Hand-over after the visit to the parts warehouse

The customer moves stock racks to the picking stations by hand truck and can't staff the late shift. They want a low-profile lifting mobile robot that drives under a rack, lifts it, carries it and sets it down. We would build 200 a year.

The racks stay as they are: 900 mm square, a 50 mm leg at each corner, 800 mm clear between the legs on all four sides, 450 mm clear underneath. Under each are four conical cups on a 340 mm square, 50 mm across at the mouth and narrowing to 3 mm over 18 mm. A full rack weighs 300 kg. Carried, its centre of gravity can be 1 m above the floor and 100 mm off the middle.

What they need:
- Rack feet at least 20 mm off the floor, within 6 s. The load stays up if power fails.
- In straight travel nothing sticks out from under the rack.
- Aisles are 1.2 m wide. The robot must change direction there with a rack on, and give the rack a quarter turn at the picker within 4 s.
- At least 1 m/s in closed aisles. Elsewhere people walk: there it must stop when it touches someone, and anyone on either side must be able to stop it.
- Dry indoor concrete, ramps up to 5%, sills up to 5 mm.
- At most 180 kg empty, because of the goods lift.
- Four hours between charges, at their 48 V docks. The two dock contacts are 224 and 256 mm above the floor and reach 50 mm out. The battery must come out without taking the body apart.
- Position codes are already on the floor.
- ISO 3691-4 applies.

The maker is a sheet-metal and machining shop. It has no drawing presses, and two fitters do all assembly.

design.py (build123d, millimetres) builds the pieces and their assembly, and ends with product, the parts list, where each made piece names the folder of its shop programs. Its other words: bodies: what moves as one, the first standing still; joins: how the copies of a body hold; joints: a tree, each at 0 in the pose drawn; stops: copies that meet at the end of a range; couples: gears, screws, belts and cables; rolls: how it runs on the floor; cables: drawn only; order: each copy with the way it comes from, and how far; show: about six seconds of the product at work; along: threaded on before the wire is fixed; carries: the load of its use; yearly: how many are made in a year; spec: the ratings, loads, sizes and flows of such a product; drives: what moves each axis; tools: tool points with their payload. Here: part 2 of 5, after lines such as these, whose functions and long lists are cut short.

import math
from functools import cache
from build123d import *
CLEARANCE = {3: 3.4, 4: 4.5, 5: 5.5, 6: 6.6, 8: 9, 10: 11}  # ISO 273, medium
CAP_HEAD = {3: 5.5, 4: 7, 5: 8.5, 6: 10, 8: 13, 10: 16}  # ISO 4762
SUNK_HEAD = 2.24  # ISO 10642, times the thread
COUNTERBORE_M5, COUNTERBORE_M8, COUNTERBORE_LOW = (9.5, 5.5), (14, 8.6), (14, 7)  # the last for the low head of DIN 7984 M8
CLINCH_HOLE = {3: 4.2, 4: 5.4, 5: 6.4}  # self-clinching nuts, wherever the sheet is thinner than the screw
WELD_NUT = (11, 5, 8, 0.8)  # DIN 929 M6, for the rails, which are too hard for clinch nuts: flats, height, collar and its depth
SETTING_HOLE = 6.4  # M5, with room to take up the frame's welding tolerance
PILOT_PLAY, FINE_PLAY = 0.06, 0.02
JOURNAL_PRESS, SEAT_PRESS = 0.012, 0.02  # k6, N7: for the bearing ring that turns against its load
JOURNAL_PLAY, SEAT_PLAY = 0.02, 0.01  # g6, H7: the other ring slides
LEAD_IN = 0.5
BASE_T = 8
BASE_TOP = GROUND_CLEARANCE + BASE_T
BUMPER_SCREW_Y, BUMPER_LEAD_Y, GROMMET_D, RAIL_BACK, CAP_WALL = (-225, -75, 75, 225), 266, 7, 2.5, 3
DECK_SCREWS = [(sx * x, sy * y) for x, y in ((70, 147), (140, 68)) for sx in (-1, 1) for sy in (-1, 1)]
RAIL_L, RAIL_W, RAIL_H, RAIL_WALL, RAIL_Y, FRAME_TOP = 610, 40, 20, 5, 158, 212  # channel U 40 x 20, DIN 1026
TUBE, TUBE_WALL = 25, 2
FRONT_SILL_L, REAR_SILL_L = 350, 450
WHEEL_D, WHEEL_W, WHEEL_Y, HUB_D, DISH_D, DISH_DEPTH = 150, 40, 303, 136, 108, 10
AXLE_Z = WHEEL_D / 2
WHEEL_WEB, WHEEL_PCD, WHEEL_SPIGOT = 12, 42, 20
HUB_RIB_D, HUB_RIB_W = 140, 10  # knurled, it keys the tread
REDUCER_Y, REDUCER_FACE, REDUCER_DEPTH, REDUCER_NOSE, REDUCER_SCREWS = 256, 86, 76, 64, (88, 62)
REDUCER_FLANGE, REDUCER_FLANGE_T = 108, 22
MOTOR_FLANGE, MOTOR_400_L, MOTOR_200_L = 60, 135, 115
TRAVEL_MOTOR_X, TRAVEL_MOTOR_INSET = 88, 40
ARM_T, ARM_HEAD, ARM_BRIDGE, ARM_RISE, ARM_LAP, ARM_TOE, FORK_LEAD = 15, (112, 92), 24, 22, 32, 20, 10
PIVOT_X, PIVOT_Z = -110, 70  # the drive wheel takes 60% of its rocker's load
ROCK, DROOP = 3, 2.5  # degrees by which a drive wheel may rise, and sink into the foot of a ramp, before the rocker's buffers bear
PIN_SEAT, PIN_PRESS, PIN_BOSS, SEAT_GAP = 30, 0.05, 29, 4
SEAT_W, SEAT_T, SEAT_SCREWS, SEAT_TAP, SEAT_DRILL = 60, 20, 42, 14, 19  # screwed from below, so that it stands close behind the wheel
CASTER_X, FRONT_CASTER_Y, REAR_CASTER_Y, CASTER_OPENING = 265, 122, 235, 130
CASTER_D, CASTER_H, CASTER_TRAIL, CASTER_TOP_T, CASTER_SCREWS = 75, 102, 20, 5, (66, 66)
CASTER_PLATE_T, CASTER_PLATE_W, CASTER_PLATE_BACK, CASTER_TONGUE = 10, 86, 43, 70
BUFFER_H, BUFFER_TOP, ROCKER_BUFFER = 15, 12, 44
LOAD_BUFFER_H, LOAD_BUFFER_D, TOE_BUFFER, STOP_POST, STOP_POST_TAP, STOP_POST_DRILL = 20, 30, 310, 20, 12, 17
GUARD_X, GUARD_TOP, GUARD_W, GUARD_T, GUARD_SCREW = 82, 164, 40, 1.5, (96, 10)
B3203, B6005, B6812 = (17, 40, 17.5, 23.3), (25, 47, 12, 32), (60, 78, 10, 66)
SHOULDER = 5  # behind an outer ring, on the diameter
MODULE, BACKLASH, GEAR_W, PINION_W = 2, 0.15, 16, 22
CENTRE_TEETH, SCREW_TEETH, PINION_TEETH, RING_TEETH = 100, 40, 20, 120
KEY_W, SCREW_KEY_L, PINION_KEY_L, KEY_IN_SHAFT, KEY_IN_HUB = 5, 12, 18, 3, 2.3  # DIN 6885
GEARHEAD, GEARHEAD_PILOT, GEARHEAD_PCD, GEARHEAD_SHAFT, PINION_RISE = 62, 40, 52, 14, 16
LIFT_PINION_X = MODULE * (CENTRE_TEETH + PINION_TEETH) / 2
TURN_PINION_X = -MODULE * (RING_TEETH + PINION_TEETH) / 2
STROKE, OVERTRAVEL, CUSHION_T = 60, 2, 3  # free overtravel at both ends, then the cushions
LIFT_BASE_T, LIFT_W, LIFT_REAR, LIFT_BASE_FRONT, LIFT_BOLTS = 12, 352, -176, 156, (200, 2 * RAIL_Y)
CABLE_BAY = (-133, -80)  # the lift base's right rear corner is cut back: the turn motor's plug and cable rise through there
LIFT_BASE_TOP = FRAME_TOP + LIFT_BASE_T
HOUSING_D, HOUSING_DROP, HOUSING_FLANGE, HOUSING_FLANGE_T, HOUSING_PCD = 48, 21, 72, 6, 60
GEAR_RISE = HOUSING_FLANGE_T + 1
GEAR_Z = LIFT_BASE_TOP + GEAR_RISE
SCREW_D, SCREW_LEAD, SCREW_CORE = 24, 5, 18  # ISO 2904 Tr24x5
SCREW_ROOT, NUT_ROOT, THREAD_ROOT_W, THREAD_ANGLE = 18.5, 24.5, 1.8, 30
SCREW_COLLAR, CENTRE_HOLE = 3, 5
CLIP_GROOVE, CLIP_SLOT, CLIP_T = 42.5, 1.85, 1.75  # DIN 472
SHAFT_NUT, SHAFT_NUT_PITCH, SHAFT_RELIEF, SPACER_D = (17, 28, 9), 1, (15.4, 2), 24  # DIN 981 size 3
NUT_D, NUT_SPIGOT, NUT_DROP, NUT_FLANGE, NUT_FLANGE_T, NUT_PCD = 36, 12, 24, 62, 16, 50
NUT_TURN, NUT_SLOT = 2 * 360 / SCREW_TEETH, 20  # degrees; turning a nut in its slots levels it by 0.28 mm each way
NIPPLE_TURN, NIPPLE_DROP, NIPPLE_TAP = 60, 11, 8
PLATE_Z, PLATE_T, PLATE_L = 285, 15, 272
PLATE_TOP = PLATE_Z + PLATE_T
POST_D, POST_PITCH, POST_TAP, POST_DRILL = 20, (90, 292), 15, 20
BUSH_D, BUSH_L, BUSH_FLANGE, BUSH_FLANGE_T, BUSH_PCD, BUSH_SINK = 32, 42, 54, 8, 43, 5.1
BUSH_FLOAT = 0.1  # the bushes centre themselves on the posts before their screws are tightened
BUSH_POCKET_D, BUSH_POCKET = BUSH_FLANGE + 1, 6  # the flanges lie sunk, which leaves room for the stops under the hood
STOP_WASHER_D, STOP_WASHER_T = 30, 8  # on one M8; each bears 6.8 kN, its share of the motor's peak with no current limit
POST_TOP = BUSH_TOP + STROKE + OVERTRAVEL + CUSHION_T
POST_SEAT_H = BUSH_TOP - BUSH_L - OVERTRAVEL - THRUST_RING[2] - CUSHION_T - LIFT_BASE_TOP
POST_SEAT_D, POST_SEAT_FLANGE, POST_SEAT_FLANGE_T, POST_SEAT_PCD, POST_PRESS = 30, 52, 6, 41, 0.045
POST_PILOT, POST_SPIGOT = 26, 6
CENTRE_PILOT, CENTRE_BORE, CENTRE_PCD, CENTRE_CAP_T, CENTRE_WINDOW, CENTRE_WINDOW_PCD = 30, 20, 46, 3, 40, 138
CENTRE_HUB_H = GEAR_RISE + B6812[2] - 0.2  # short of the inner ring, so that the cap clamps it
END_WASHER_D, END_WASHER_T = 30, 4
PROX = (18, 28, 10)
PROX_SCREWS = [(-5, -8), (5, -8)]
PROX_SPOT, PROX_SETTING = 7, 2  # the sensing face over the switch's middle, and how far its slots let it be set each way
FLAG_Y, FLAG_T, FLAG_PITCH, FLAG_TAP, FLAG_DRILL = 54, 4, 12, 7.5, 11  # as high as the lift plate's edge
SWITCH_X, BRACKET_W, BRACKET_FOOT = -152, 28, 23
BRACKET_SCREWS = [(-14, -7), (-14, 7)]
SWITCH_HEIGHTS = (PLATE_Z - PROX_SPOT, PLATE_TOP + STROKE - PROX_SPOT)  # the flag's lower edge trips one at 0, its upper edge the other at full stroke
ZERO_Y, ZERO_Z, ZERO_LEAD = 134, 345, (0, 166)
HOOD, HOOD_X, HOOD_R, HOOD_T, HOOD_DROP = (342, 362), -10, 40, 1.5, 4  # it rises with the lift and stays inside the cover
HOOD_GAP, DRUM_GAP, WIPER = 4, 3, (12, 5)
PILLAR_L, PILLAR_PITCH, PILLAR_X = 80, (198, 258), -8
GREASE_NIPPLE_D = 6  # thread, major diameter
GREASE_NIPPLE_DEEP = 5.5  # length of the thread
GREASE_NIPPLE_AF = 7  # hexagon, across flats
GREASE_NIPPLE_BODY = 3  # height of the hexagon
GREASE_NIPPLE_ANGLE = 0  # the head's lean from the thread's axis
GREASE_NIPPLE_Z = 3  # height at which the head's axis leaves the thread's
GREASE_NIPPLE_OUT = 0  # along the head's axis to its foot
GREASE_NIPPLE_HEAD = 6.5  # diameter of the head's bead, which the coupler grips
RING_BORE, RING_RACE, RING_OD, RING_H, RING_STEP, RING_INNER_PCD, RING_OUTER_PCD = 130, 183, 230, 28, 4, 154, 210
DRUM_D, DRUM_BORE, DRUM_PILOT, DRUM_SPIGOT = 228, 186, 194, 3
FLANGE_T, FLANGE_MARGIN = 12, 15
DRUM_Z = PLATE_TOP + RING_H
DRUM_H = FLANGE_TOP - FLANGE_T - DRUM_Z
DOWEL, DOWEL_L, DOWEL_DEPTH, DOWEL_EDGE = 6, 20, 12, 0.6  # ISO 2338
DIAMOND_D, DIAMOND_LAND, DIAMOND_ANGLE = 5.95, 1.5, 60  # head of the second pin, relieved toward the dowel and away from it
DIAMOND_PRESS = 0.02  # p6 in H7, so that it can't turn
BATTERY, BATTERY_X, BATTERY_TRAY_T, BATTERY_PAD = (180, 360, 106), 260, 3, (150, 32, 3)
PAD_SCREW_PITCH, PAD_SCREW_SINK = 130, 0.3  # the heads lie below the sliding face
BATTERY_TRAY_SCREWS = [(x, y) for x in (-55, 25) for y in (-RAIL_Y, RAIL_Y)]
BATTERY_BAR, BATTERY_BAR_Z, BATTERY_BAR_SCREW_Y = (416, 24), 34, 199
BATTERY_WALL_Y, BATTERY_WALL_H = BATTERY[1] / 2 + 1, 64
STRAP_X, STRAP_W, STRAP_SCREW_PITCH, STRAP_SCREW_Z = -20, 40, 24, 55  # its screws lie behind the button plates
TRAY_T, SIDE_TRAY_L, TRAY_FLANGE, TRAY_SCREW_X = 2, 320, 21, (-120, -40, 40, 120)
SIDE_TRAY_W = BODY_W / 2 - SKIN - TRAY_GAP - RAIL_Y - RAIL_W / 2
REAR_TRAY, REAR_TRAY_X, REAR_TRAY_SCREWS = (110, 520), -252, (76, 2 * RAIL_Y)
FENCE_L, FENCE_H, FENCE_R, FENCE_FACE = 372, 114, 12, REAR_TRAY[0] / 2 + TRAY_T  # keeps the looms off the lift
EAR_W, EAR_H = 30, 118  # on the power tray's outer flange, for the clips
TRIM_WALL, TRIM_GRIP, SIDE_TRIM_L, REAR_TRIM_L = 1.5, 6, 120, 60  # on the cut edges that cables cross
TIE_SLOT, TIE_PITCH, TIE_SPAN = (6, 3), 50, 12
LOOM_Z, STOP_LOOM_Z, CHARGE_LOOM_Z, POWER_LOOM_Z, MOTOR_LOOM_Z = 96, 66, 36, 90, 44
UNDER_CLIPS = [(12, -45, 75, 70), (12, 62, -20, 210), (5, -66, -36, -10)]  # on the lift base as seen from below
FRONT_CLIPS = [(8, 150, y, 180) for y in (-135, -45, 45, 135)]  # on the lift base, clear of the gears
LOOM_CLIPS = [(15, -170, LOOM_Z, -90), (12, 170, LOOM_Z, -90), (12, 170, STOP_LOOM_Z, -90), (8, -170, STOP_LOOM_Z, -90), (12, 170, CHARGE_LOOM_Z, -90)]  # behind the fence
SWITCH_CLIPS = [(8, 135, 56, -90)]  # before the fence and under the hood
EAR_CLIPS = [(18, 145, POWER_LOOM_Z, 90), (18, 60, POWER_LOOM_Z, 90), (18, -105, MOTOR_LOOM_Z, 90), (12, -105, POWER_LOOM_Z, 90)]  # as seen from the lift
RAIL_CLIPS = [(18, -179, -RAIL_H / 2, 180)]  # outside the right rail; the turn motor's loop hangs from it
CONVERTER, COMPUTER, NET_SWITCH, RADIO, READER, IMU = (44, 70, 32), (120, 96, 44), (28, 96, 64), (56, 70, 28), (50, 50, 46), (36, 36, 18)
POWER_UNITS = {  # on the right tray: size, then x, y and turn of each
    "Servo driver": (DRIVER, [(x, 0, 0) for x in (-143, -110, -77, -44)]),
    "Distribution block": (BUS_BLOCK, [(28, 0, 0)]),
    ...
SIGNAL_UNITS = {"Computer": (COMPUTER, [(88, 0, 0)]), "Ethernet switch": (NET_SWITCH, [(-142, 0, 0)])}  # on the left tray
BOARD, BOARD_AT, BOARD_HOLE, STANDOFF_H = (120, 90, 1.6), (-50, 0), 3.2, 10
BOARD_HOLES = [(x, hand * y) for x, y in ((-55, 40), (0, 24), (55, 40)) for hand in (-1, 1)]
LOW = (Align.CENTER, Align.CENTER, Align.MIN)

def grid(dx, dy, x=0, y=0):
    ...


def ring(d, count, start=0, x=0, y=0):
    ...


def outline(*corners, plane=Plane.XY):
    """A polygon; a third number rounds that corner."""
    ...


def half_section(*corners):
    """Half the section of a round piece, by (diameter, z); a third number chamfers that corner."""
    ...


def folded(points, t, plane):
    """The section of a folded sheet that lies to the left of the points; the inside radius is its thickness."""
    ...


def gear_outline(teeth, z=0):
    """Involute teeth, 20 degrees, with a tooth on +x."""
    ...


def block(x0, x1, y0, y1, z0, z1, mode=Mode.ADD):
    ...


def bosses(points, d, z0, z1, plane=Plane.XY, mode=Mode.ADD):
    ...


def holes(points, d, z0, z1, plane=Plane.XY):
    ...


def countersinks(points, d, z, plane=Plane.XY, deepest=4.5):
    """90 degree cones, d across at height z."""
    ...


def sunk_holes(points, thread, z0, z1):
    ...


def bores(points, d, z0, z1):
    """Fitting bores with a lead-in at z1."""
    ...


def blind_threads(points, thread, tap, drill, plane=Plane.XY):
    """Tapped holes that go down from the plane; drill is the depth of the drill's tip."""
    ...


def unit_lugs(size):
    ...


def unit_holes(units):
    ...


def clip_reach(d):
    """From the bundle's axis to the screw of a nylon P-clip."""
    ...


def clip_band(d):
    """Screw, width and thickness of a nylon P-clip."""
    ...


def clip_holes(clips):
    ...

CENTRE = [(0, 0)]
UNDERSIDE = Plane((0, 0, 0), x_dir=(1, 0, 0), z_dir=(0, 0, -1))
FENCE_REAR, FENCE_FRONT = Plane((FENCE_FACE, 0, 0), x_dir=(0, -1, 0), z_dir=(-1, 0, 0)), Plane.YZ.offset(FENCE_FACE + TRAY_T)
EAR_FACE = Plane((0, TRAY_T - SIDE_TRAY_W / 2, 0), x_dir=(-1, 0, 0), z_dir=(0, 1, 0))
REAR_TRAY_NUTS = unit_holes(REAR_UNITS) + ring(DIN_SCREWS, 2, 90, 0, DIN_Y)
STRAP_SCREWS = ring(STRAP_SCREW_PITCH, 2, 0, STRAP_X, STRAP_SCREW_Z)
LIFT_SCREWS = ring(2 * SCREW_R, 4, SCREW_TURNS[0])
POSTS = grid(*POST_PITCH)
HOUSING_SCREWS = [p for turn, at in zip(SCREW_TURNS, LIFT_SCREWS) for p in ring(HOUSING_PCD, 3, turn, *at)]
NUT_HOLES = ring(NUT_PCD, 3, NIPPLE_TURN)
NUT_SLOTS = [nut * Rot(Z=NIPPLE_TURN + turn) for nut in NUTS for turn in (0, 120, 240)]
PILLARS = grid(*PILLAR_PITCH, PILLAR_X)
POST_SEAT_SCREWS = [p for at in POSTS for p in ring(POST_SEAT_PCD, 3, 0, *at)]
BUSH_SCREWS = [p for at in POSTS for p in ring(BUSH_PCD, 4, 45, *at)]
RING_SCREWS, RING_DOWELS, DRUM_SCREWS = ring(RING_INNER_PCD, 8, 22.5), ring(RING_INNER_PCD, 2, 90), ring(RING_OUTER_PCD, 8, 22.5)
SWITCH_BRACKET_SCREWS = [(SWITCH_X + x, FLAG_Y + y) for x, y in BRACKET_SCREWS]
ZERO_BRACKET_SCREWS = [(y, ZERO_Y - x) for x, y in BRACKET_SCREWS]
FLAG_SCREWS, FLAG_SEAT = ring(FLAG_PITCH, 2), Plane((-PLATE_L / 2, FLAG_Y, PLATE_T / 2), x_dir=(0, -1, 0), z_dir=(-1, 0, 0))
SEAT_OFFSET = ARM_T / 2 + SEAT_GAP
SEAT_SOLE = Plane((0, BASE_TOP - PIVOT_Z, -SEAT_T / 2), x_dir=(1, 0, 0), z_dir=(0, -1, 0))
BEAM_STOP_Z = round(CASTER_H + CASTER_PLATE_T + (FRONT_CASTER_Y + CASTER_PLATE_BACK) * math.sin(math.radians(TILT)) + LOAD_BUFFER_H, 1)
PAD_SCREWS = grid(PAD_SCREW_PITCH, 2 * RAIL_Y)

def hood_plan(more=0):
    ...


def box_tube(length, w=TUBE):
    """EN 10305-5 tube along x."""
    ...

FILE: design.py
def frame_rail(hand, clips=()):
    """A channel on its back; in the frame it lies turned over."""
    with BuildPart() as rail:
        Box(RAIL_L, RAIL_W, RAIL_H, align=LOW)
        block(-RAIL_L, RAIL_L, RAIL_WALL - RAIL_W / 2, RAIL_W / 2 - RAIL_WALL, RAIL_WALL, RAIL_H, Mode.SUBTRACT)  # parallel flanges
        holes(ring(LIFT_BOLTS[0], 2), WELD_NUT[2] + 0.1, 0, RAIL_WALL)
        holes(ring(REAR_TRAY_SCREWS[0], 2, 0, REAR_TRAY_X), 5, 0, RAIL_WALL)
        holes([(BATTERY_X + x, 0) for x, y in BATTERY_TRAY_SCREWS if y > 0], 4, 0, RAIL_WALL)
        holes([(x, RAIL_H / 2) for x in (*TRAY_SCREW_X, *[x for x, _ in clip_holes(clips)])], 5, 0, hand * RAIL_W, Plane.XZ)
    return rail.part


@cache
def make_right_rail():
    return frame_rail(-1, RAIL_CLIPS)


@cache
def make_left_rail():
    return frame_rail(1)


@cache
def make_frame_post():
    return box_tube(FRAME_TOP - RAIL_WALL - BASE_TOP - TUBE)


@cache
def make_front_sill():
    return box_tube(FRONT_SILL_L)


@cache
def make_rear_sill():
    return box_tube(REAR_SILL_L)


@cache
def make_cross_tube():
    return box_tube(2 * RAIL_Y - RAIL_W, RAIL_H)


@cache
def make_stop_post():
    """Hangs from a rail and carries a load buffer over the caster beam."""
    with BuildPart() as post:
        Box(STOP_POST, STOP_POST, FRAME_TOP - RAIL_WALL - BEAM_STOP_Z, align=LOW)
        revolve(half_section((0, 0), (8, 0), (8, STOP_POST_TAP), (6.8, STOP_POST_TAP), (6.8, STOP_POST_DRILL - 2), (0, STOP_POST_DRILL)), Axis.Z, mode=Mode.SUBTRACT)
    return post.part


# Running gear


def above_buffer(reach, d, height, swing):
    """Height of an arm's lower edge over its pivot, so that it meets the buffer at the end of its swing."""
    tilt = math.radians(swing)
    return (BASE_TOP + height - PIVOT_Z) * math.cos(tilt) + (reach + d / 2) * math.sin(tilt)


def below_pin(low):
    return [(-26, low, 6), (-12, -PIN_BOSS, 15), (12, -PIN_BOSS, 15), (26, low, 6)]


ARM_SEAT = CASTER_H + CASTER_PLATE_T - PIVOT_Z
ARM_AXLE = (-PIVOT_X, AXLE_Z - PIVOT_Z)
ARM_LOW = above_buffer(ROCKER_BUFFER, BUFFER_TOP, BUFFER_H, ROCK)


def reducer_fork(stock=0):
    """The reducer's seat opens downward, so that the gear motor comes out through the base plate."""
    flank = ARM_HEAD[1] / 2 - FORK_LEAD + 1
    with BuildSketch() as fork:
        with Locations((ARM_AXLE[0], ARM_AXLE[1] - flank / 2)):
            SlotCenterToCenter(flank, REDUCER_NOSE - 2 * stock, rotation=90)
    return fork.sketch


@cache
def make_rocker_arm(stock=0):
    (x, z), top = ARM_AXLE, ARM_SEAT + ARM_RISE
    back, front, chin, crown = x - ARM_HEAD[0] / 2, x + ARM_HEAD[0] / 2, z - ARM_HEAD[1] / 2, z + REDUCER_NOSE / 2 + ARM_BRIDGE
    heel, tip, sole = -CASTER_X + CASTER_TONGUE - PIVOT_X + 1, TOE_BUFFER + LOAD_BUFFER_D / 2 + 4, above_buffer(TOE_BUFFER, LOAD_BUFFER_D, LOAD_BUFFER_H, DROOP)
    head = [(back - 8, crown, 20), (12, PIN_BOSS + 4, 20), (-12, PIN_BOSS + 4, 20)]
    tail = [(heel + 8, top, 15), (heel - ARM_LAP, top, 10), (heel - ARM_LAP, ARM_SEAT), (heel, ARM_SEAT), (heel, ARM_LOW, 3)]
    fork = [(back, ARM_LOW, 6), (back, chin, 8), (front, chin, 8)]
    toe = [(front, sole, 10), (tip, sole, 3), (tip, sole + ARM_TOE, 8), (front + 30, sole + 2 * ARM_TOE, 40), (front - 8, crown, 30)]
    mouth = [(REDUCER_NOSE / 2 + 3, chin), (REDUCER_NOSE / 2, chin + FORK_LEAD)]
    with BuildPart() as arm:
        extrude(outline(*head, *tail, *below_pin(ARM_LOW), *fork, *toe), ARM_T / 2, both=True)
        extrude(reducer_fork(stock), ARM_T, both=True, mode=Mode.SUBTRACT)
        extrude(outline(*[(x + u, v) for u, v in mouth], *[(x - u, v) for u, v in mouth[::-1]]), ARM_T, both=True, mode=Mode.SUBTRACT)  # lead-in
        holes(grid(*REDUCER_SCREWS, x, z), CLEARANCE[10], -ARM_T, ARM_T)
        bores(CENTRE, PIN_SEAT, -ARM_T, ARM_T / 2)
    return arm.part


@cache
def make_caster_beam():
    heel, top = FRONT_CASTER_Y - CASTER_TONGUE - 1, ARM_SEAT + ARM_RISE
    half = [(heel, ARM_LOW, 3), (heel, ARM_SEAT), (heel + ARM_LAP, ARM_SEAT), (heel + ARM_LAP, top, 10), (heel - 10, top, 15), (14, 42, 15)]
    with BuildPart() as beam:
        extrude(outline(*half, *[(-c[0], *c[1:]) for c in half[::-1]], *below_pin(ARM_LOW)), ARM_T / 2, both=True)
        bores(CENTRE, PIN_SEAT, -ARM_T, ARM_T / 2)
    return beam.part


@cache
def make_caster_plate():
    with BuildPart() as plate:
        with BuildSketch():
            with Locations((-CASTER_PLATE_BACK, 0)):
                RectangleRounded(CASTER_PLATE_BACK + CASTER_TONGUE, CASTER_PLATE_W, 8, align=(Align.MIN, Align.CENTER))
        extrude(amount=CASTER_PLATE_T)
        holes(grid(*CASTER_SCREWS), 8, 0, CASTER_PLATE_T)
    return plate.part


@cache
def make_pivot_pin():
    journal, seat, end, collar = B6005[0] + JOURNAL_PRESS, PIN_SEAT + PIN_PRESS, SEAT_OFFSET + B6005[2], PIN_SEAT + 6
    with BuildPart() as pin:
        revolve(half_section(
            (0, -end), (journal, -end, 1), (journal, -SEAT_OFFSET), (seat, -SEAT_OFFSET, LEAD_IN), (seat, ARM_T / 2), (collar, ARM_T / 2),
            (collar, SEAT_OFFSET - 1), (PIN_SEAT, SEAT_OFFSET - 1), (PIN_SEAT, SEAT_OFFSET), (journal, SEAT_OFFSET), (journal, end, 1), (0, end)), Axis.Z)
    return pin.part


@cache
def make_pivot_seat():
    """About the bearing's axis z, with the sole toward -y."""
    floor, x = BASE_TOP - PIVOT_Z, SEAT_W / 2
    with BuildPart() as seat:
        extrude(outline((x, floor), (x, x, 12), (-x, x, 12), (-x, floor)), -SEAT_T)
        bores(CENTRE, B6005[1] + SEAT_PLAY, -B6005[2], 0)
        holes(CENTRE, B6005[1] - SHOULDER, -SEAT_T, 0)
        blind_threads(ring(SEAT_SCREWS, 2), 8, SEAT_TAP, SEAT_DRILL, SEAT_SOLE)
    return seat.part


@cache
def make_wheel_hub():
    z, web = WHEEL_W / 2, WHEEL_W / 2 - DISH_DEPTH
    rim = [(HUB_D, -z), (HUB_D, -HUB_RIB_W / 2), (HUB_RIB_D, -HUB_RIB_W / 2), (HUB_RIB_D, HUB_RIB_W / 2), (HUB_D, HUB_RIB_W / 2), (HUB_D, z)]
    with BuildPart() as hub:
        revolve(half_section(
            (WHEEL_SPIGOT, web - WHEEL_WEB, LEAD_IN), (DISH_D, web - WHEEL_WEB, 2), (DISH_D, -z, 1), *rim, (DISH_D, z, 1), (DISH_D, web, 2), (WHEEL_SPIGOT, web)), Axis.Z)
        holes(ring(WHEEL_PCD, 6), CLEARANCE[6], -z, z)
    return hub.part


@cache
def make_wheel_tread():
    with BuildPart() as tread:
        Cylinder(WHEEL_D / 2, WHEEL_W)
        chamfer(tread.edges().filter_by(GeomType.CIRCLE), 2)
        holes(CENTRE, HUB_D, -WHEEL_W, WHEEL_W)
        Cylinder(HUB_RIB_D / 2, HUB_RIB_W, mode=Mode.SUBTRACT)
    return tread.part


@cache
def make_wheel_guard():
    top, toe, slope = GUARD_TOP - BASE_TOP, GUARD_SCREW[0] + 9, 44
    half = [(-toe, 0), (-GUARD_X, 0), (-GUARD_X, top - slope), (slope - GUARD_X, top)]
    with BuildPart() as guard:
        extrude(folded(half + [(-x, z) for x, z in half[::-1]], GUARD_T, Plane.XZ), GUARD_W / 2, both=True)
        block(-toe, toe, -GUARD_W, -4, 0, PIVOT_Z + SEAT_W / 2 - BASE_TOP + 3, Mode.SUBTRACT)  # clear of the pivot seat
        holes(ring(2 * GUARD_SCREW[0], 2, 0, 0, GUARD_SCREW[1]), CLEARANCE[5], 0, GUARD_T)
    return guard.part


# Lift


def gearhead_seat(x, t):
    """Pilot bore and four counterbored M5 holes of a 60 mm planetary reducer under a plate."""
    holes([(x, 0)], GEARHEAD_PILOT, 0, t)
    countersinks([(x, 0)], GEARHEAD_PILOT + 2 * LEAD_IN, 0, UNDERSIDE)
    holes(ring(GEARHEAD_PCD, 4, 45, x), CLEARANCE[5], 0, t)
    holes(ring(GEARHEAD_PCD, 4, 45, x), COUNTERBORE_M5[0], t - COUNTERBORE_M5[1], t)


@cache
def make_lift_base():
    y, t, notch, beside = LIFT_W / 2, LIFT_BASE_T, TURN_PINION_X + GEARHEAD / 2 + 4, GEARHEAD / 2 + 4
    left = [(LIFT_BASE_FRONT, y, 40), (LIFT_REAR + 60, y, 20), (LIFT_REAR, FLAG_Y + 30, 20), (LIFT_REAR, beside, 4), (notch, beside, 8)]
    right = [(notch, -beside, 8), (*CABLE_BAY, 20), (CABLE_BAY[0], -y, 20), (LIFT_BASE_FRONT, -y, 40)]
    with BuildPart() as plate:
        extrude(outline(*left, *right), t)
        bores(LIFT_SCREWS, HOUSING_D, 0, t)
        bores(POSTS, POST_PILOT, 0, t)
        bores(CENTRE, CENTRE_PILOT, 0, t)
        gearhead_seat(LIFT_PINION_X, t)
        holes(HOUSING_SCREWS, CLEARANCE[5], 0, t)
        holes(POST_SEAT_SCREWS + ring(CENTRE_PCD, 3) + SWITCH_BRACKET_SCREWS, 5, 0, t)
        holes(unit_lugs(READER) + clip_holes(FRONT_CLIPS), 4, 0, t)
        holes(clip_holes(UNDER_CLIPS), 4, -t, 0, UNDERSIDE)
        holes(grid(*LIFT_BOLTS), CLEARANCE[6], 0, t)
    return plate.part


@cache
def make_bearing_housing():
    """The bearing stands on the shoulder; the circlip holds it down when the drive runs on to the lower stop."""
    body, seat, neck, floor = HOUSING_D - PILOT_PLAY, B3203[1] + SEAT_PLAY, B3203[1] - SHOULDER, -B3203[2]
    with BuildPart() as housing:
        revolve(half_section(
            (neck, -HOUSING_DROP), (body, -HOUSING_DROP, 1), (body, 0), (HOUSING_FLANGE, 0), (HOUSING_FLANGE, HOUSING_FLANGE_T, LEAD_IN), (seat, HOUSING_FLANGE_T, LEAD_IN),
            (seat, CLIP_SLOT), (CLIP_GROOVE, CLIP_SLOT), (CLIP_GROOVE, 0), (seat, 0), (seat, floor), (neck, floor)), Axis.Z)
        holes(ring(HOUSING_PCD, 3), 5, 0, HOUSING_FLANGE_T)
    return housing.part


@cache
def make_gear_spacer():
    bore = B3203[0] + 0.1
    with BuildPart() as spacer:
        revolve(half_section((bore, 0), (SPACER_D, 0), (SPACER_D, GEAR_RISE, 0.3), (bore, GEAR_RISE, LEAD_IN)), Axis.Z)
    return spacer.part


SHAFT_NUT_Z = -GEAR_W - GEAR_RISE - B3203[2]
SCREW_END = SHAFT_NUT_Z - SHAFT_NUT[2] - 1.5
RELIEF_Z = SHAFT_NUT_Z + 1
THREAD_FROM = PLATE_Z - NUT_DROP - GEAR_Z - GEAR_W - OVERTRAVEL
THREAD_TO = PLATE_Z + NUT_SPIGOT + STROKE + OVERTRAVEL + 3 - GEAR_Z - GEAR_W
NUT_GROOVE_Z = GEAR_Z + GEAR_W - PLATE_Z + SCREW_LEAD / 2


def shaft_keyway(d, z, length):
    with BuildSketch(Plane.YZ.offset(d / 2 - KEY_IN_SHAFT)) as slot:
        with Locations((0, z)):
            SlotOverall(length, KEY_W, rotation=90)
    return slot.sketch


def cut_thread(root, crest, z0, z1, groove_z=0):
    """A right-hand trapezoidal groove that runs out past z0 and z1, and crosses +x at groove_z."""
    mouth = crest + math.copysign(0.6, crest - root)
    narrow, wide = THREAD_ROOT_W / 2, THREAD_ROOT_W / 2 + abs(mouth - root) / 2 * math.tan(math.radians(THREAD_ANGLE / 2))
    groove = half_section((root, -narrow), (mouth, -wide), (mouth, wide), (root, narrow)).face()
    one_turn = Solid.sweep(groove, Edge.make_helix(SCREW_LEAD, SCREW_LEAD, root / 2), is_frenet=True)
    first = z0 - SCREW_LEAD / 2
    clocked = Rot(Z=360 * (first - groove_z) / SCREW_LEAD) * one_turn
    for k in range(math.ceil((z1 + wide - first) / SCREW_LEAD)):
        add(Pos(0, 0, first + k * SCREW_LEAD) * clocked, clean=False, mode=Mode.SUBTRACT)


def screw_section():
    journal, (neck, width) = B3203[0] + JOURNAL_PRESS, SHAFT_RELIEF
    return half_section(
        (0, SCREW_END), (SHAFT_NUT[0], SCREW_END, 1), (SHAFT_NUT[0], RELIEF_Z), (neck, RELIEF_Z), (neck, RELIEF_Z + width), (journal, RELIEF_Z + width, 0.3), (journal, 0),
        (SCREW_D, 0), (SCREW_D, SCREW_COLLAR), (SCREW_CORE, SCREW_COLLAR), (SCREW_CORE, THREAD_FROM), (SCREW_D, THREAD_FROM), (SCREW_D, THREAD_TO, 2.5),
        (CENTRE_HOLE, THREAD_TO), (0, THREAD_TO - CENTRE_HOLE / 2 / math.tan(math.radians(30))))


@cache
def make_lift_screw():
    """z = 0 is the shoulder that bears on the gear."""
    with BuildPart() as screw:
        revolve(screw_section(), Axis.Z)
        extrude(shaft_keyway(B3203[0], -GEAR_W / 2, SCREW_KEY_L), KEY_W, mode=Mode.SUBTRACT)
        cut_thread(SCREW_ROOT, SCREW_D, THREAD_FROM, THREAD_TO)
    return screw.part

def nut_section():
    spigot, core = NUT_D - PILOT_PLAY, SCREW_D - SCREW_LEAD
    return half_section((core, -NUT_DROP), (NUT_D, -NUT_DROP, 1), (NUT_D, -NUT_FLANGE_T), (NUT_FLANGE, -NUT_FLANGE_T), (NUT_FLANGE, 0), (spigot, 0), (spigot, NUT_SPIGOT, 1), (core, NUT_SPIGOT))


@cache
def make_lift_nut():
    with BuildPart() as nut:
        revolve(nut_section(), Axis.Z)
        holes(NUT_HOLES, 5, -NUT_FLANGE_T, 0)
        holes([(0, -NIPPLE_DROP)], 5, 0, NUT_FLANGE, Plane.YZ)  # grease way
        holes([(0, -NIPPLE_DROP)], GREASE_NIPPLE_D, NUT_FLANGE / 2 - NIPPLE_TAP, NUT_FLANGE, Plane.YZ)
        cut_thread(NUT_ROOT, SCREW_D - SCREW_LEAD, -NUT_DROP, NUT_SPIGOT, NUT_GROOVE_Z)
    return nut.part


def keyed_gear(teeth, width, bore):
    with BuildPart() as gear:
        extrude(gear_outline(teeth), width)
        bores(CENTRE, bore, 0, width)
        countersinks(CENTRE, bore + 2 * LEAD_IN, 0, UNDERSIDE)
        block(0, bore / 2 + KEY_IN_HUB, -KEY_W / 2, KEY_W / 2, 0, width, Mode.SUBTRACT)
    return gear.part


@cache
def make_screw_gear():
    return keyed_gear(SCREW_TEETH, GEAR_W, B3203[0])


@cache
def make_pinion():
    return keyed_gear(PINION_TEETH, PINION_W, GEARHEAD_SHAFT)


@cache
def make_centre_gear():
    with BuildPart() as gear:
        extrude(gear_outline(CENTRE_TEETH), GEAR_W)
        holes(CENTRE, B6812[1] - SEAT_PRESS, 0, B6812[2])
        countersinks(CENTRE, B6812[1] + 2 * LEAD_IN, 0, UNDERSIDE)
        holes(CENTRE, B6812[1] - SHOULDER, 0, GEAR_W)
        holes(ring(CENTRE_WINDOW_PCD, 6), CENTRE_WINDOW, 0, GEAR_W)
    return gear.part


@cache
def make_centre_hub():
    spigot, journal, top = CENTRE_PILOT - PILOT_PLAY, B6812[0] - JOURNAL_PLAY, CENTRE_HUB_H
    with BuildPart() as hub:
        revolve(half_section(
            (CENTRE_BORE, -5), (spigot, -5, 1), (spigot, 0), (B6812[3] - 1, 0), (B6812[3] - 1, GEAR_RISE), (journal, GEAR_RISE), (journal, top, LEAD_IN), (CENTRE_BORE, top)), Axis.Z)
        holes(ring(CENTRE_PCD, 3), CLEARANCE[5], 0, top)
    return hub.part


@cache
def make_centre_cap():
    with BuildPart() as cap:
        Cylinder((B6812[3] - 1) / 2, CENTRE_CAP_T, align=LOW)
        holes(ring(CENTRE_PCD, 3), CLEARANCE[5], 0, CENTRE_CAP_T)
    return cap.part


@cache
def make_guide_post():
    top = POST_TOP - LIFT_BASE_TOP
    foot = [(0, POST_DRILL), (6.8, POST_DRILL - 1.2), (6.8, POST_TAP), (8, POST_TAP), (8, 0), (POST_D, 0, 1)]
    with BuildPart() as post:  # tapped M8 at both ends, for its seat and for the stop washer
        revolve(half_section(*foot, *[(d, top - z, *edge) for d, z, *edge in foot[::-1]]), Axis.Z)
    return post.part


@cache
def make_post_seat():
    bore, spigot = POST_D - POST_PRESS, POST_PILOT - FINE_PLAY
    with BuildPart() as seat:  # its top is the lower hard stop; the post is screwed to its floor against the pull of the upper one
        revolve(half_section(
            (0, -POST_SPIGOT), (spigot, -POST_SPIGOT, LEAD_IN), (spigot, 0), (POST_SEAT_FLANGE, 0), (POST_SEAT_FLANGE, POST_SEAT_FLANGE_T, LEAD_IN),
            (POST_SEAT_D, POST_SEAT_FLANGE_T), (POST_SEAT_D, POST_SEAT_H, LEAD_IN), (bore, POST_SEAT_H, LEAD_IN), (bore, 0), (0, 0)), Axis.Z)
        holes(CENTRE, CLEARANCE[8], -POST_SPIGOT, 0)
        holes(ring(POST_SEAT_PCD, 3), CLEARANCE[5], 0, POST_SEAT_FLANGE_T)
    return seat.part


@cache
def make_end_washer():
    with BuildPart() as washer:
        Cylinder(END_WASHER_D / 2, END_WASHER_T, align=LOW)
        sunk_holes(CENTRE, 5, 0, END_WASHER_T)
    return washer.part


@cache
def make_stop_washer():
    with BuildPart() as washer:  # the upper hard stop
        Cylinder(STOP_WASHER_D / 2, STOP_WASHER_T, align=LOW)
        sunk_holes(CENTRE, 8, 0, STOP_WASHER_T)
    return washer.part


def nut_slots(width):
    with BuildSketch() as slots:
        with Locations(*NUT_SLOTS):
            SlotArc(Edge.make_circle(NUT_PCD / 2, start_angle=-NUT_SLOT, end_angle=NUT_SLOT), width)
    return slots.sketch


@cache
def make_lift_plate():
    x, y, ear, nose = PLATE_L / 2, LIFT_W / 2, POST_PITCH[0] / 2 + 31, GEARHEAD / 2 + 3
    half = [(x, x, 30), (ear, x, 8), (ear, y, 24), (-ear, y, 24), (-ear, x, 8), (-x, x, 30), (-x, nose, 5), (LIFT_REAR, nose, 10)]
    with BuildPart() as plate:
        extrude(outline(*half, *[(c[0], -c[1], c[2]) for c in half[::-1]]), PLATE_T)
        holes(LIFT_SCREWS, NUT_D, 0, PLATE_T)
        countersinks(LIFT_SCREWS, NUT_D + 2 * LEAD_IN, 0, UNDERSIDE)
        extrude(nut_slots(CLEARANCE[5]), PLATE_T, dir=(0, 0, 1), mode=Mode.SUBTRACT)
        extrude(Pos(0, 0, PLATE_T) * nut_slots(COUNTERBORE_M5[0]), COUNTERBORE_M5[1], dir=(0, 0, -1), mode=Mode.SUBTRACT)
        bores(POSTS, BUSH_POCKET_D, PLATE_T - BUSH_POCKET, PLATE_T)
        bores(POSTS, BUSH_D + BUSH_FLOAT, 0, PLATE_T - BUSH_POCKET)
        gearhead_seat(TURN_PINION_X, PLATE_T)
        holes(CENTRE, RING_BORE - 10, 0, PLATE_T)
        holes(RING_SCREWS, 8, 0, PLATE_T)
        bores(RING_DOWELS, DOWEL, PLATE_T - DOWEL_DEPTH, PLATE_T)
        holes(RING_DOWELS, DOWEL - 0.2, 0, PLATE_T)  # left unreamed, so that no dowel drops into the gears
        holes(BUSH_SCREWS + ZERO_BRACKET_SCREWS + PILLARS, 5, 0, PLATE_T)
        blind_threads(FLAG_SCREWS, 3, FLAG_TAP, FLAG_DRILL, FLAG_SEAT)
        holes([ZERO_LEAD], GROMMET_D, 0, PLATE_T)
    return plate.part


def switch_bracket(heights):
    with BuildPart() as bracket:
        extrude(folded([(-BRACKET_FOOT, 0), (0, 0), (0, heights[-1] + PROX[1] / 2)], TRAY_T, Plane.XZ), BRACKET_W / 2, both=True)
        holes(BRACKET_SCREWS, CLEARANCE[5], 0, TRAY_T)
        with BuildSketch(Plane.YZ):
            with Locations(*[(y, z + up) for z in heights for y, up in PROX_SCREWS]):
                SlotCenterToCenter(2 * PROX_SETTING, CLEARANCE[3], rotation=90)
        extrude(amount=-TRAY_T, mode=Mode.SUBTRACT)
    return bracket.part


@cache
def make_lift_switch_bracket():
    return switch_bracket([z - LIFT_BASE_TOP for z in SWITCH_HEIGHTS])


@cache
def make_zero_switch_bracket():
    return switch_bracket((ZERO_Z - PLATE_TOP,))


@cache
def make_lift_flag():
    with BuildPart() as flag:
        with BuildSketch():
            RectangleRounded(BRACKET_W, PLATE_T, 1)
        extrude(amount=FLAG_T)
        sunk_holes(FLAG_SCREWS, 3, 0, FLAG_T)
    return flag.part


@cache
def make_hood_wall():
    with BuildPart() as hood:
        extrude(hood_plan(), PILLAR_L + HOOD_DROP)
        extrude(hood_plan(-HOOD_T), PILLAR_L + HOOD_DROP, mode=Mode.SUBTRACT)
    return hood.part


@cache
def make_hood_lid():
    with BuildPart() as lid:
        extrude(hood_plan(), HOOD_T)
        holes(CENTRE, DRUM_D + 2 * DRUM_GAP, 0, HOOD_T)
        holes(PILLARS, SETTING_HOLE, 0, HOOD_T)
    return lid.part


# Turntable

ZERO_MARK_Z = ZERO_Z + PROX_SPOT - DRUM_Z


@cache
def make_turntable_drum():
    pilot = DRUM_PILOT - 2 * PILOT_PLAY
    with BuildPart() as drum:
        revolve(half_section(
            (DRUM_BORE, -DRUM_SPIGOT), (pilot, -DRUM_SPIGOT, LEAD_IN), (pilot, 0), (DRUM_D, 0), (DRUM_D, DRUM_H), (pilot, DRUM_H), (pilot, DRUM_H + DRUM_SPIGOT, LEAD_IN),
            (DRUM_BORE, DRUM_H + DRUM_SPIGOT)), Axis.Z)
        holes(DRUM_SCREWS, CLEARANCE[8], 0, DRUM_H)
        holes([(0, ZERO_MARK_Z)], 8, -DRUM_D, 0, Plane.XZ)  # for the screw that marks zero
    return drum.part


@cache
def make_deck_flange():
    corners = sorted(DECK_SCREWS, key=lambda p: math.atan2(p[1], p[0]))
    with BuildPart() as flange:
        with BuildSketch():
            Polygon(*corners, align=None)
            offset(amount=FLANGE_MARGIN)
        extrude(amount=FLANGE_T)
        holes(CENTRE, DRUM_PILOT, 0, FLANGE_T)
        countersinks(CENTRE, DRUM_PILOT + 2 * LEAD_IN, 0, UNDERSIDE)
        holes(DRUM_SCREWS, CLEARANCE[8], 0, FLANGE_T)
        holes(DRUM_SCREWS, COUNTERBORE_LOW[0], FLANGE_T - COUNTERBORE_LOW[1], FLANGE_T)
        holes(DECK_SCREWS, 8, 0, FLANGE_T)
    return flange.part


# Trays


def clip_nut_holes(clips, face):
    for clip in clips:
        holes(clip_holes([clip]), CLINCH_HOLE[clip_band(clip[0])[0]], -TRAY_T, 0, face)


def side_tray(hand, units, standoffs=(), clips=()):
    """One flange is screwed to the rail. The other stiffens the free edge; it stands up, so that a straight driver passes under the tray."""
    y, across = SIDE_TRAY_W / 2, Plane((0, 0, 0), x_dir=(0, hand, 0), z_dir=(hand, 0, 0))
    with BuildPart() as tray:
        extrude(folded([(TRAY_T - y, TRAY_T - TRAY_FLANGE), (TRAY_T - y, 0), (y, 0), (y, TRAY_FLANGE)], TRAY_T, across), SIDE_TRAY_L / 2, both=True)
        if clips:
            with BuildSketch(EAR_FACE) as ears:
                with Locations(*[(x, TRAY_FLANGE) for _, x, _, _ in clips]):
                    Rectangle(EAR_W, EAR_H - TRAY_FLANGE, align=(Align.CENTER, Align.MIN))
                fillet(ears.vertices().group_by(Axis.Y)[-1], 10)
            extrude(amount=-TRAY_T)
            clip_nut_holes(clips, EAR_FACE)
        holes([(x, -RAIL_H / 2) for x in TRAY_SCREW_X], SETTING_HOLE, 0, hand * SIDE_TRAY_W, Plane.XZ)
        holes(unit_holes(units), CLINCH_HOLE[4], 0, TRAY_T)
        if standoffs:
            holes(standoffs, CLINCH_HOLE[3], 0, TRAY_T)
    return tray.part


@cache
def make_power_tray():
    return side_tray(-1, POWER_UNITS, clips=EAR_CLIPS)


@cache
def make_signal_tray():
    return side_tray(1, SIGNAL_UNITS, [(BOARD_AT[0] + x, BOARD_AT[1] + y) for x, y in BOARD_HOLES])


@cache
def make_rear_tray():
    with BuildPart() as tray:
        with BuildSketch():
            RectangleRounded(*REAR_TRAY, 6)
        extrude(amount=TRAY_T)
        extrude(folded([(0, 0), (FENCE_FACE + TRAY_T, 0), (FENCE_FACE + TRAY_T, FENCE_H)], TRAY_T, Plane.XZ), FENCE_L / 2, both=True)
        fillet(tray.edges().filter_by(Axis.X).group_by(Axis.Z)[-1], FENCE_R)
        with BuildSketch(FENCE_FRONT):  # slots for cable ties
            with Locations((0, LOOM_Z)), GridLocations(TIE_PITCH, TIE_SPAN, 5, 2):
                RectangleRounded(*TIE_SLOT, 1)
        extrude(amount=-TRAY_T, mode=Mode.SUBTRACT)
        clip_nut_holes(LOOM_CLIPS, FENCE_REAR)
        clip_nut_holes(SWITCH_CLIPS, FENCE_FRONT)
        holes(grid(*REAR_TRAY_SCREWS), SETTING_HOLE, 0, TRAY_T)
        holes(REAR_TRAY_NUTS, CLINCH_HOLE[4], 0, TRAY_T)
    return tray.part


@cache
def make_battery_tray():
    t, x, y = BATTERY_TRAY_T, BATTERY[0] / 2, BATTERY_WALL_Y
    top, tip = BATTERY_WALL_H, BATTERY_BAR[0] / 2
    with BuildPart() as tray:
        extrude(folded([(y, top), (y, t), (-y, t), (-y, top)], t, Plane.YZ), x - 10, both=True)
        extrude(folded([(0, t), (-x, t), (-x, 20)], t, Plane.XZ), y - 10, both=True)  # back stop
        for tab in ([(0, y), (x, y), (x, tip)], [(x, -tip), (x, -y), (0, -y)]):
            extrude(folded(tab, t, Plane.XY.offset(BATTERY_BAR_Z)), BATTERY_BAR[1] / 2, both=True)
        with BuildSketch():
            with GridLocations(0, 140, 1, 2):
                RectangleRounded(110, 116, 12)
        extrude(amount=t, mode=Mode.SUBTRACT)
        sunk_holes(BATTERY_TRAY_SCREWS, 4, 0, t)
        holes(PAD_SCREWS, 3, 0, t)
        holes(ring(2 * BATTERY_BAR_SCREW_Y, 2, 0, 0, BATTERY_BAR_Z), CLINCH_HOLE[5], x - t, x, Plane.YZ)
        holes(STRAP_SCREWS, 3, -tip, tip, Plane.XZ)
    return tray.part


@cache
def make_battery_strap():
    """Holds the battery down; the battery slides out from under it."""
    y, top, foot = BATTERY_WALL_Y + BATTERY_TRAY_T, BATTERY_TRAY_T + BATTERY_PAD[2] + BATTERY[2] + 1, STRAP_SCREW_Z - 8
    with BuildPart() as strap:
        extrude(folded([(-y, foot), (-y, top), (y, top), (y, foot)], TRAY_T, Plane.YZ.offset(STRAP_X)), STRAP_W / 2, both=True)
        holes(STRAP_SCREWS, CLEARANCE[3], -2 * y, 2 * y, Plane.XZ)
    return strap.part


@cache
def make_battery_pad():
    """A runner on which the battery slides."""
    with BuildPart() as pad:
        with BuildSketch():
            RectangleRounded(*BATTERY_PAD[:2], 3)
        extrude(amount=BATTERY_PAD[2])
        holes(ring(PAD_SCREW_PITCH, 2), CLEARANCE[3], 0, BATTERY_PAD[2])
        countersinks(ring(PAD_SCREW_PITCH, 2), SUNK_HEAD * 3 + 2 * PAD_SCREW_SINK, BATTERY_PAD[2])
    return pad.part


@cache
def make_battery_bar():
    with BuildPart() as bar:
        with BuildSketch():
            RectangleRounded(*BATTERY_BAR, 4)
        extrude(amount=BATTERY_TRAY_T)
        holes(ring(2 * BATTERY_BAR_SCREW_Y, 2), CLEARANCE[5], 0, BATTERY_TRAY_T)
    return bar.part


@cache
def make_control_board():
    with BuildPart() as board:
        with BuildSketch():
            RectangleRounded(*BOARD[:2], 3)
        extrude(amount=BOARD[2])
        holes(BOARD_HOLES, BOARD_HOLE, 0, BOARD[2])
    return board.part


# Standard parts


def socket(flats, z, depth):
    with BuildSketch(Plane.XY.offset(z - depth)) as hexagon:
        RegularPolygon(flats / 2, 6, major_radius=False)
    return hexagon.sketch


@cache
def make_cap_screw(d, length):
    with BuildPart() as screw:  # ISO 4762
        revolve(half_section((0, -length), (d, -length, d / 10), (d, 0), (CAP_HEAD[d], 0), (CAP_HEAD[d], d, d / 10), (0, d)), Axis.Z)
        extrude(socket({3: 2.5, 4: 3, 5: 4, 6: 5, 8: 6, 10: 8}[d], d, d / 2), d, mode=Mode.SUBTRACT)
    return screw.part


@cache
def make_sunk_screw(d, length):
    with BuildPart() as screw:  # ISO 10642
        revolve(half_section((0, -length), (d, -length, d / 10), (d, (1 - SUNK_HEAD) * d / 2), (SUNK_HEAD * d, 0), (0, 0)), Axis.Z)
        extrude(socket({3: 2, 4: 2.5, 5: 3, 8: 5}[d], 0, 0.4 * d), d, mode=Mode.SUBTRACT)
    return screw.part


@cache
def make_low_screw(length):
    with BuildPart() as screw:  # DIN 7984 M8
        revolve(half_section((0, -length), (8, -length, 0.8), (8, 0), (CAP_HEAD[8], 0), (CAP_HEAD[8], 5, 0.8), (0, 5)), Axis.Z)
        extrude(socket(5, 5, 3.8), 4, mode=Mode.SUBTRACT)
    return screw.part


@cache
def make_button_screw(d, length):
    head, high = {5: 9.5, 6: 10.5}[d], 0.55 * d
    with BuildPart() as screw:  # ISO 7380
        revolve(half_section((0, -length), (d, -length, d / 10), (d, 0), (head, 0), (head, 0.15 * high), (0.8 * head, 0.65 * high), (0.4 * head, high), (0, high)), Axis.Z)
        extrude(socket(d - 2, high, 0.4 * d), d, mode=Mode.SUBTRACT)
    return screw.part


@cache
def make_washer(size):
    bore, outside, t = size
    with BuildPart() as washer:
        Cylinder(outside / 2, t, align=LOW)
        holes(CENTRE, bore, 0, t)
    return washer.part


@cache
def make_hinge_screw():
    with BuildPart() as screw:  # shoulder 6 x 6, M5; z = 0 is the shoulder's end
        revolve(half_section((0, -7), (5, -7, 0.5), (5, 0), (6, 0), (6, 6), (10, 6), (10, 10.5, 0.5), (0, 10.5)), Axis.Z)
        extrude(socket(3, 10.5, 2.5), 3, mode=Mode.SUBTRACT)
    return screw.part


@cache
def make_lock_nut(d):
    flats, hexagon, height = {3: (5.5, 2.4, 4), 4: (7, 3.2, 5), 5: (8, 4.7, 6.2)}[d]
    with BuildPart() as nut:  # ISO 10511
        extrude(socket(flats, 0, 0), hexagon)
        revolve(half_section((0, hexagon), (0.94 * flats, hexagon), (0.94 * flats, height, 0.5), (0, height)), Axis.Z)
        holes(CENTRE, d, 0, height)
    return nut.part


@cache
def make_clinch_nut(d):
    body, height = {3: (6.3, 1.5), 4: (7.9, 2), 5: (8.7, 2)}[d]
    with BuildPart() as nut:
        revolve(half_section((d, -0.9), (CLINCH_HOLE[d], -0.9), (CLINCH_HOLE[d], 0), (body, 0), (body, height), (d, height)), Axis.Z)
    return nut.part


@cache
def make_weld_nut():
    flats, height, collar, depth = WELD_NUT
    with BuildPart() as nut:  # z = 0 is the face that is welded to the rail
        extrude(socket(flats, 0, 0), height)
        bosses(CENTRE, collar, -depth, 0)
        holes(CENTRE, 6, -depth, height)
    return nut.part


@cache
def make_clinch_stud():
    with BuildPart() as stud:  # M4x10
        revolve(half_section((0, 0), (4, 0), (4, 10, 0.45), (0, 10)), Axis.Z)
    return stud.part


@cache
def make_cable_clip(d):
    """The bundle runs along y above x = 0, the screw is at +x."""
    screw, width, t = clip_band(d)
    loop, bend, end = d / 2 + t / 2, 1 + t / 2, clip_reach(d) + width / 2  # to the middle of the band
    middle, upper = loop + t / 2, 1.5 * t + 0.2
    fall = math.degrees(math.asin((middle - upper - bend) / (loop + bend)))
    knee = (loop + bend) * math.cos(math.radians(fall))
    with BuildPart() as band:
        with BuildLine(Plane.XZ) as path:
            Line((end, t / 2), (0, t / 2))
            CenterArc((0, middle), loop, -90, -270 - fall)
            CenterArc((knee, upper + bend), bend, 180 - fall, 90 + fall)
            Line((knee, upper), (end, upper))
        with BuildSketch(Plane((end, 0, t / 2), x_dir=(0, 1, 0), z_dir=(-1, 0, 0))):
            Rectangle(width, t)
        sweep(path=path.line)
        holes([(clip_reach(d), 0)], {4: 4.4, 5: 5.3}[screw], -5, 5)
        fillet(band.edges().filter_by(Axis.Z).group_by(Axis.X)[-1], 0.4 * width)
    return band.part


def trim_section(plane):
    """A U over the edge of a sheet that lies along -x."""
    with BuildSketch(plane) as section:
        with Locations((-TRIM_GRIP, 0)):
            Rectangle(TRIM_GRIP + TRIM_WALL, TRAY_T + 2 * TRIM_WALL, align=(Align.MIN, Align.CENTER))
        fillet(section.vertices().group_by(Axis.X)[-1], 2)
        Rectangle(TRIM_GRIP, TRAY_T, align=(Align.MAX, Align.CENTER), mode=Mode.SUBTRACT)
    return section.sketch


@cache
def make_edge_trim(length):
    with BuildPart() as trim:
        extrude(trim_section(Plane.XZ), length / 2, both=True)
    return trim.part


@cache
def make_fence_trim():
    """Up one end of the fence, along its top and down the other."""
    y, foot = FENCE_L / 2, 10
    with BuildPart() as trim:
        with BuildLine(Plane.YZ) as path:
            FilletPolyline((y, foot), (y, FENCE_H), (-y, FENCE_H), (-y, foot), radius=FENCE_R)
        sweep(trim_section(Plane((0, y, foot), x_dir=(0, 1, 0), z_dir=(0, 0, 1))), path.line)
    return trim.part


TERMINAL_BARREL = (13, 0, 16)


@cache
def make_ring_terminal():
    with BuildPart() as terminal:
        Cylinder(5, 1, align=LOW)
        block(0, TERMINAL_BARREL[0], -3.5, 3.5, 0, 1)
        bosses([TERMINAL_BARREL[:2]], 8, 0, TERMINAL_BARREL[2])
        holes(CENTRE, 5.3, 0, 1)
    return terminal.part


@cache
def make_panel_nut():
    with BuildPart() as nut:  # M22 x 1.5
        Cylinder(14.5, 5, align=LOW)
        holes(ring(29, 12), 2.5, 0, 5)
        holes(CENTRE, 22, 0, 5)
    return nut.part


@cache
def make_standoff():
    with BuildPart() as standoff:  # self-clinching; z = 0 is the tray's underside
        bosses(CENTRE, CLINCH_HOLE[3], 0, TRAY_T + STANDOFF_H)
        holes(CENTRE, 3, 0, TRAY_T + STANDOFF_H)
    return standoff.part


@cache
def make_dowel():
    with BuildPart() as dowel:  # ISO 2338 6x20
        revolve(half_section((0, 0), (DOWEL, 0, DOWEL_EDGE), (DOWEL, DOWEL_L, DOWEL_EDGE), (0, DOWEL_L)), Axis.Z)
    return dowel.part


@cache
def make_diamond_pin():
    shank, slope = DOWEL + DIAMOND_PRESS, math.tan(math.radians(DIAMOND_ANGLE / 2))
    tip = (math.sqrt(DIAMOND_D**2 - DIAMOND_LAND**2) + DIAMOND_LAND / slope) / 2
    with BuildPart() as pin:  # its lands lie on x
        revolve(half_section((0, DOWEL_DEPTH), (DIAMOND_D, DOWEL_DEPTH), (DIAMOND_D, DOWEL_L, DOWEL_EDGE), (0, DOWEL_L)), Axis.Z)
        extrude(outline((tip, 0), (0, tip * slope), (-tip, 0), (0, -tip * slope)), DOWEL_L, mode=Mode.INTERSECT)
        revolve(half_section((0, 0), (shank, 0, DOWEL_EDGE), (shank, DOWEL_DEPTH), (0, DOWEL_DEPTH)), Axis.Z)
    return pin.part


@cache
def make_key(length):
    with BuildPart() as key:  # DIN 6885 A
        with BuildSketch():
            SlotOverall(length, KEY_W)
        extrude(amount=KEY_W)
    return key.part


@cache
def make_circlip():
    with BuildPart() as clip:  # DIN 472 40 x 1.75
        with BuildSketch():
            Circle(CLIP_GROOVE / 2)
            with Locations((0, -0.8)):
                Circle(CLIP_GROOVE / 2 - 3.1, mode=Mode.SUBTRACT)
            with Locations(*ring(12, 2, 0, 0, -16.9)):  # lugs with plier holes
                Circle(2.8)
                Circle(1.25, mode=Mode.SUBTRACT)
            Rectangle(7, CLIP_GROOVE, align=(Align.CENTER, Align.MAX), mode=Mode.SUBTRACT)
        extrude(amount=CLIP_T)
    return clip.part


@cache
def make_shaft_nut():
    d, outside, height = SHAFT_NUT
    with BuildPart() as nut:  # z = 0 is its clamping face
        revolve(half_section((d, 0), (SPACER_D, 0), (outside, 1.2), (outside, height, 0.5), (d, height)), Axis.Z)
        with PolarLocations(outside / 2, 4):  # for the hook spanner
            Box(4, 4, height, align=LOW, mode=Mode.SUBTRACT)
    return nut.part


@cache
def make_grease_nipple_nipple():
    lean = math.radians(GREASE_NIPPLE_ANGLE)
    along = (math.sin(lean), 0, math.cos(lean))
    with BuildPart() as nipple:
        Cylinder(GREASE_NIPPLE_D / 2, GREASE_NIPPLE_DEEP, align=(Align.CENTER, Align.CENTER, Align.MAX))
        chamfer(nipple.edges().group_by(Axis.Z)[0], 0.6)
        with BuildSketch():
            RegularPolygon(GREASE_NIPPLE_AF / 2, 6, major_radius=False, rotation=30)  # a flat faces +x
        extrude(amount=GREASE_NIPPLE_BODY)
        with BuildSketch(Plane(origin=(0, 0, GREASE_NIPPLE_Z), x_dir=(along[2], 0, -along[0]), z_dir=(0, -1, 0))):  # half the head
            f = GREASE_NIPPLE_OUT
            Polygon((0, 0), (3, 0), (3, f), (2.45, f + 1.4), (2.45, f + 2.8), (GREASE_NIPPLE_HEAD / 2, f + 3.8), (GREASE_NIPPLE_HEAD / 2, f + 4.9), (1.6, f + 7.5), (0, f + 7.5), align=None)
        revolve(axis=Axis((0, 0, GREASE_NIPPLE_Z), along))
        with Locations(Plane(origin=(0, 0, GREASE_NIPPLE_Z), x_dir=(along[2], 0, -along[0]), z_dir=along).offset(GREASE_NIPPLE_OUT + 7.5)):
            Cylinder(1, 1, mode=Mode.SUBTRACT)
            with Locations((0, 0, -0.9)):
                Sphere(0.9)  # the ball that closes it
        with Locations((0, 0, -GREASE_NIPPLE_DEEP)):
            Cylinder(1.25, GREASE_NIPPLE_DEEP + GREASE_NIPPLE_Z, align=(Align.CENTER, Align.CENTER, Align.MIN), mode=Mode.SUBTRACT)
    return nipple.part


PILLAR_THREAD = 10


@cache
def make_hood_pillar():
    with BuildPart() as pillar:
        extrude(socket(8, 0, 0), PILLAR_L)
        bosses(CENTRE, 5, -PILLAR_THREAD, 0)
        holes(CENTRE, 5, PILLAR_L - PILLAR_THREAD, PILLAR_L)
    return pillar.part


@cache
def make_bearing_inner(size):
    bore, _, width, shoulder = size
    with BuildPart() as inner:
        revolve(half_section((bore, 0, 0.5), (shoulder, 0), (shoulder, width), (bore, width, 0.5)), Axis.Z)
    return inner.part


@cache
def make_bearing_outer(size):
    bore, outside, width, shoulder = size
    land, lip = outside - shoulder + bore, shoulder + 0.2
    with BuildPart() as outer:
        revolve(half_section((lip, 0.4), (land, 0.4), (land, 0), (outside, 0, 0.5), (outside, width, 0.5), (land, width), (land, width - 0.4), (lip, width - 0.4)), Axis.Z)
    return outer.part


@cache
def make_guide_bush():
    bore, seal, sunk, back, end = POST_D + 0.04, 0.6 * BUSH_D + 0.4 * POST_D, 0.03 * BUSH_D, -BUSH_FLANGE_T, BUSH_L - BUSH_FLANGE_T
    with BuildPart() as bush:  # LMF20; z = 0 is the flange's seat
        revolve(half_section(
            (bore, back + sunk), (seal, back + sunk), (seal, back), (BUSH_FLANGE, back), (BUSH_FLANGE, 0), (BUSH_D, 0), (BUSH_D, end, 0.02 * BUSH_D),
            (seal, end), (seal, end - sunk), (bore, end - sunk)), Axis.Z)
        holes(ring(BUSH_PCD, 4, 45), CLEARANCE[5], back, 0)
        holes(ring(BUSH_PCD, 4, 45), 9, back, back + BUSH_SINK)
    return bush.part


@cache
def make_stop_cushion():
    with BuildPart() as cushion:  # between the guide bush and each hard stop
        Cylinder(STOP_WASHER_D / 2, CUSHION_T, align=LOW)
        holes(CENTRE, POST_D + 0.5, 0, CUSHION_T)
    return cushion.part


@cache
def make_buffer():
    with BuildPart() as buffer:
        revolve(half_section((0, -BASE_T), (6, -BASE_T, 0.5), (6, 0), (18, 0), (18, 2), (BUFFER_TOP, BUFFER_H), (0, BUFFER_H)), Axis.Z)
    return buffer.part

@cache
def make_load_buffer():
    with BuildPart() as buffer:
        revolve(half_section((0, -BASE_T), (8, -BASE_T, 0.6), (8, 0), (LOAD_BUFFER_D, 0), (LOAD_BUFFER_D, LOAD_BUFFER_H), (0, LOAD_BUFFER_H)), Axis.Z)
    return buffer.part


@cache
def make_hood_wiper():
    with BuildPart() as wiper:
        extrude(hood_plan(WIPER[0]), WIPER[1])
        extrude(hood_plan(), WIPER[1], mode=Mode.SUBTRACT)
    return wiper.part


# Drives, slewing ring and casters, as bought


def motor_plugs(length):
    """Power, encoder, and on a travel motor the brake's own plug."""
    return [(0, MOTOR_FLANGE / 2 + 14, z - length) for z in (66, 14, 40)]


@cache
def make_servo_motor(length, plugs=2):
    with BuildPart() as motor:
        for z0, z1, corner in ((0, 8, 4), (8, length - 58, 13), (length - 58, length - 26, 9), (length - 26, length, 15)):  # flange, stator, brake, encoder
            with BuildSketch(Plane.XY.offset(-z1)) as section:
                Rectangle(MOTOR_FLANGE, MOTOR_FLANGE)
                chamfer(section.vertices(), corner)
            extrude(amount=z1 - z0)
        bosses(CENTRE, 50, 0, 3)
        bosses(ring(70, 4, 45), 7, -12, -8)
        for x, y, z in motor_plugs(length)[:plugs]:
            block(x - 10, x + 10, 0, y, z - 9, z + 9)
    return motor.part


WHEEL_FACE = WHEEL_Y + WHEEL_W / 2 - DISH_DEPTH - WHEEL_WEB - REDUCER_Y


def output_section(play):
    return half_section((0, -20 - play), (50 + 2 * play, -20 - play), (50 + 2 * play, -8 + play), (44 + 2 * play, -8 + play), (44 + 2 * play, WHEEL_FACE), (0, WHEEL_FACE))


@cache
def make_travel_reducer():
    half, inlet = REDUCER_FACE / 2, [(0, -TRAVEL_MOTOR_INSET)]
    with BuildPart() as case:
        with BuildSketch():
            RectangleRounded(REDUCER_FACE, REDUCER_FACE, 6)
        extrude(amount=-REDUCER_DEPTH)
        with BuildSketch():
            RectangleRounded(REDUCER_FLANGE, REDUCER_FACE, 6)
        extrude(amount=-REDUCER_FLANGE_T)
        revolve(half_section((0, 0), (REDUCER_NOSE - PILOT_PLAY, 0), (REDUCER_NOSE - PILOT_PLAY, WHEEL_FACE - 13, 1), (0, WHEEL_FACE - 13)), Axis.Z)
        bosses(inlet, MOTOR_FLANGE, half, TRAVEL_MOTOR_X, Plane.YZ)  # planetary stage
        block(TRAVEL_MOTOR_X - 18, TRAVEL_MOTOR_X, -GEARHEAD / 2, GEARHEAD / 2, -TRAVEL_MOTOR_INSET - GEARHEAD / 2, -TRAVEL_MOTOR_INSET + GEARHEAD / 2)
        holes(inlet, 50, TRAVEL_MOTOR_X - 4, TRAVEL_MOTOR_X, Plane.YZ)
        revolve(output_section(0.05), Axis.Z, mode=Mode.SUBTRACT)
        holes(grid(*REDUCER_SCREWS), 10, -20, 0)
    return case.part


@cache
def make_travel_output():
    with BuildPart() as output:
        revolve(output_section(0), Axis.Z)
        bosses(CENTRE, 58, WHEEL_FACE - 12, WHEEL_FACE)
        revolve(half_section((0, WHEEL_FACE), (WHEEL_SPIGOT - PILOT_PLAY, WHEEL_FACE), (WHEEL_SPIGOT - PILOT_PLAY, WHEEL_FACE + WHEEL_WEB, 1), (0, WHEEL_FACE + WHEEL_WEB)), Axis.Z)
        holes(ring(WHEEL_PCD, 6), 6, WHEEL_FACE - 11, WHEEL_FACE)
    return output.part


SHAFT_END = PINION_RISE + PINION_W - 0.5
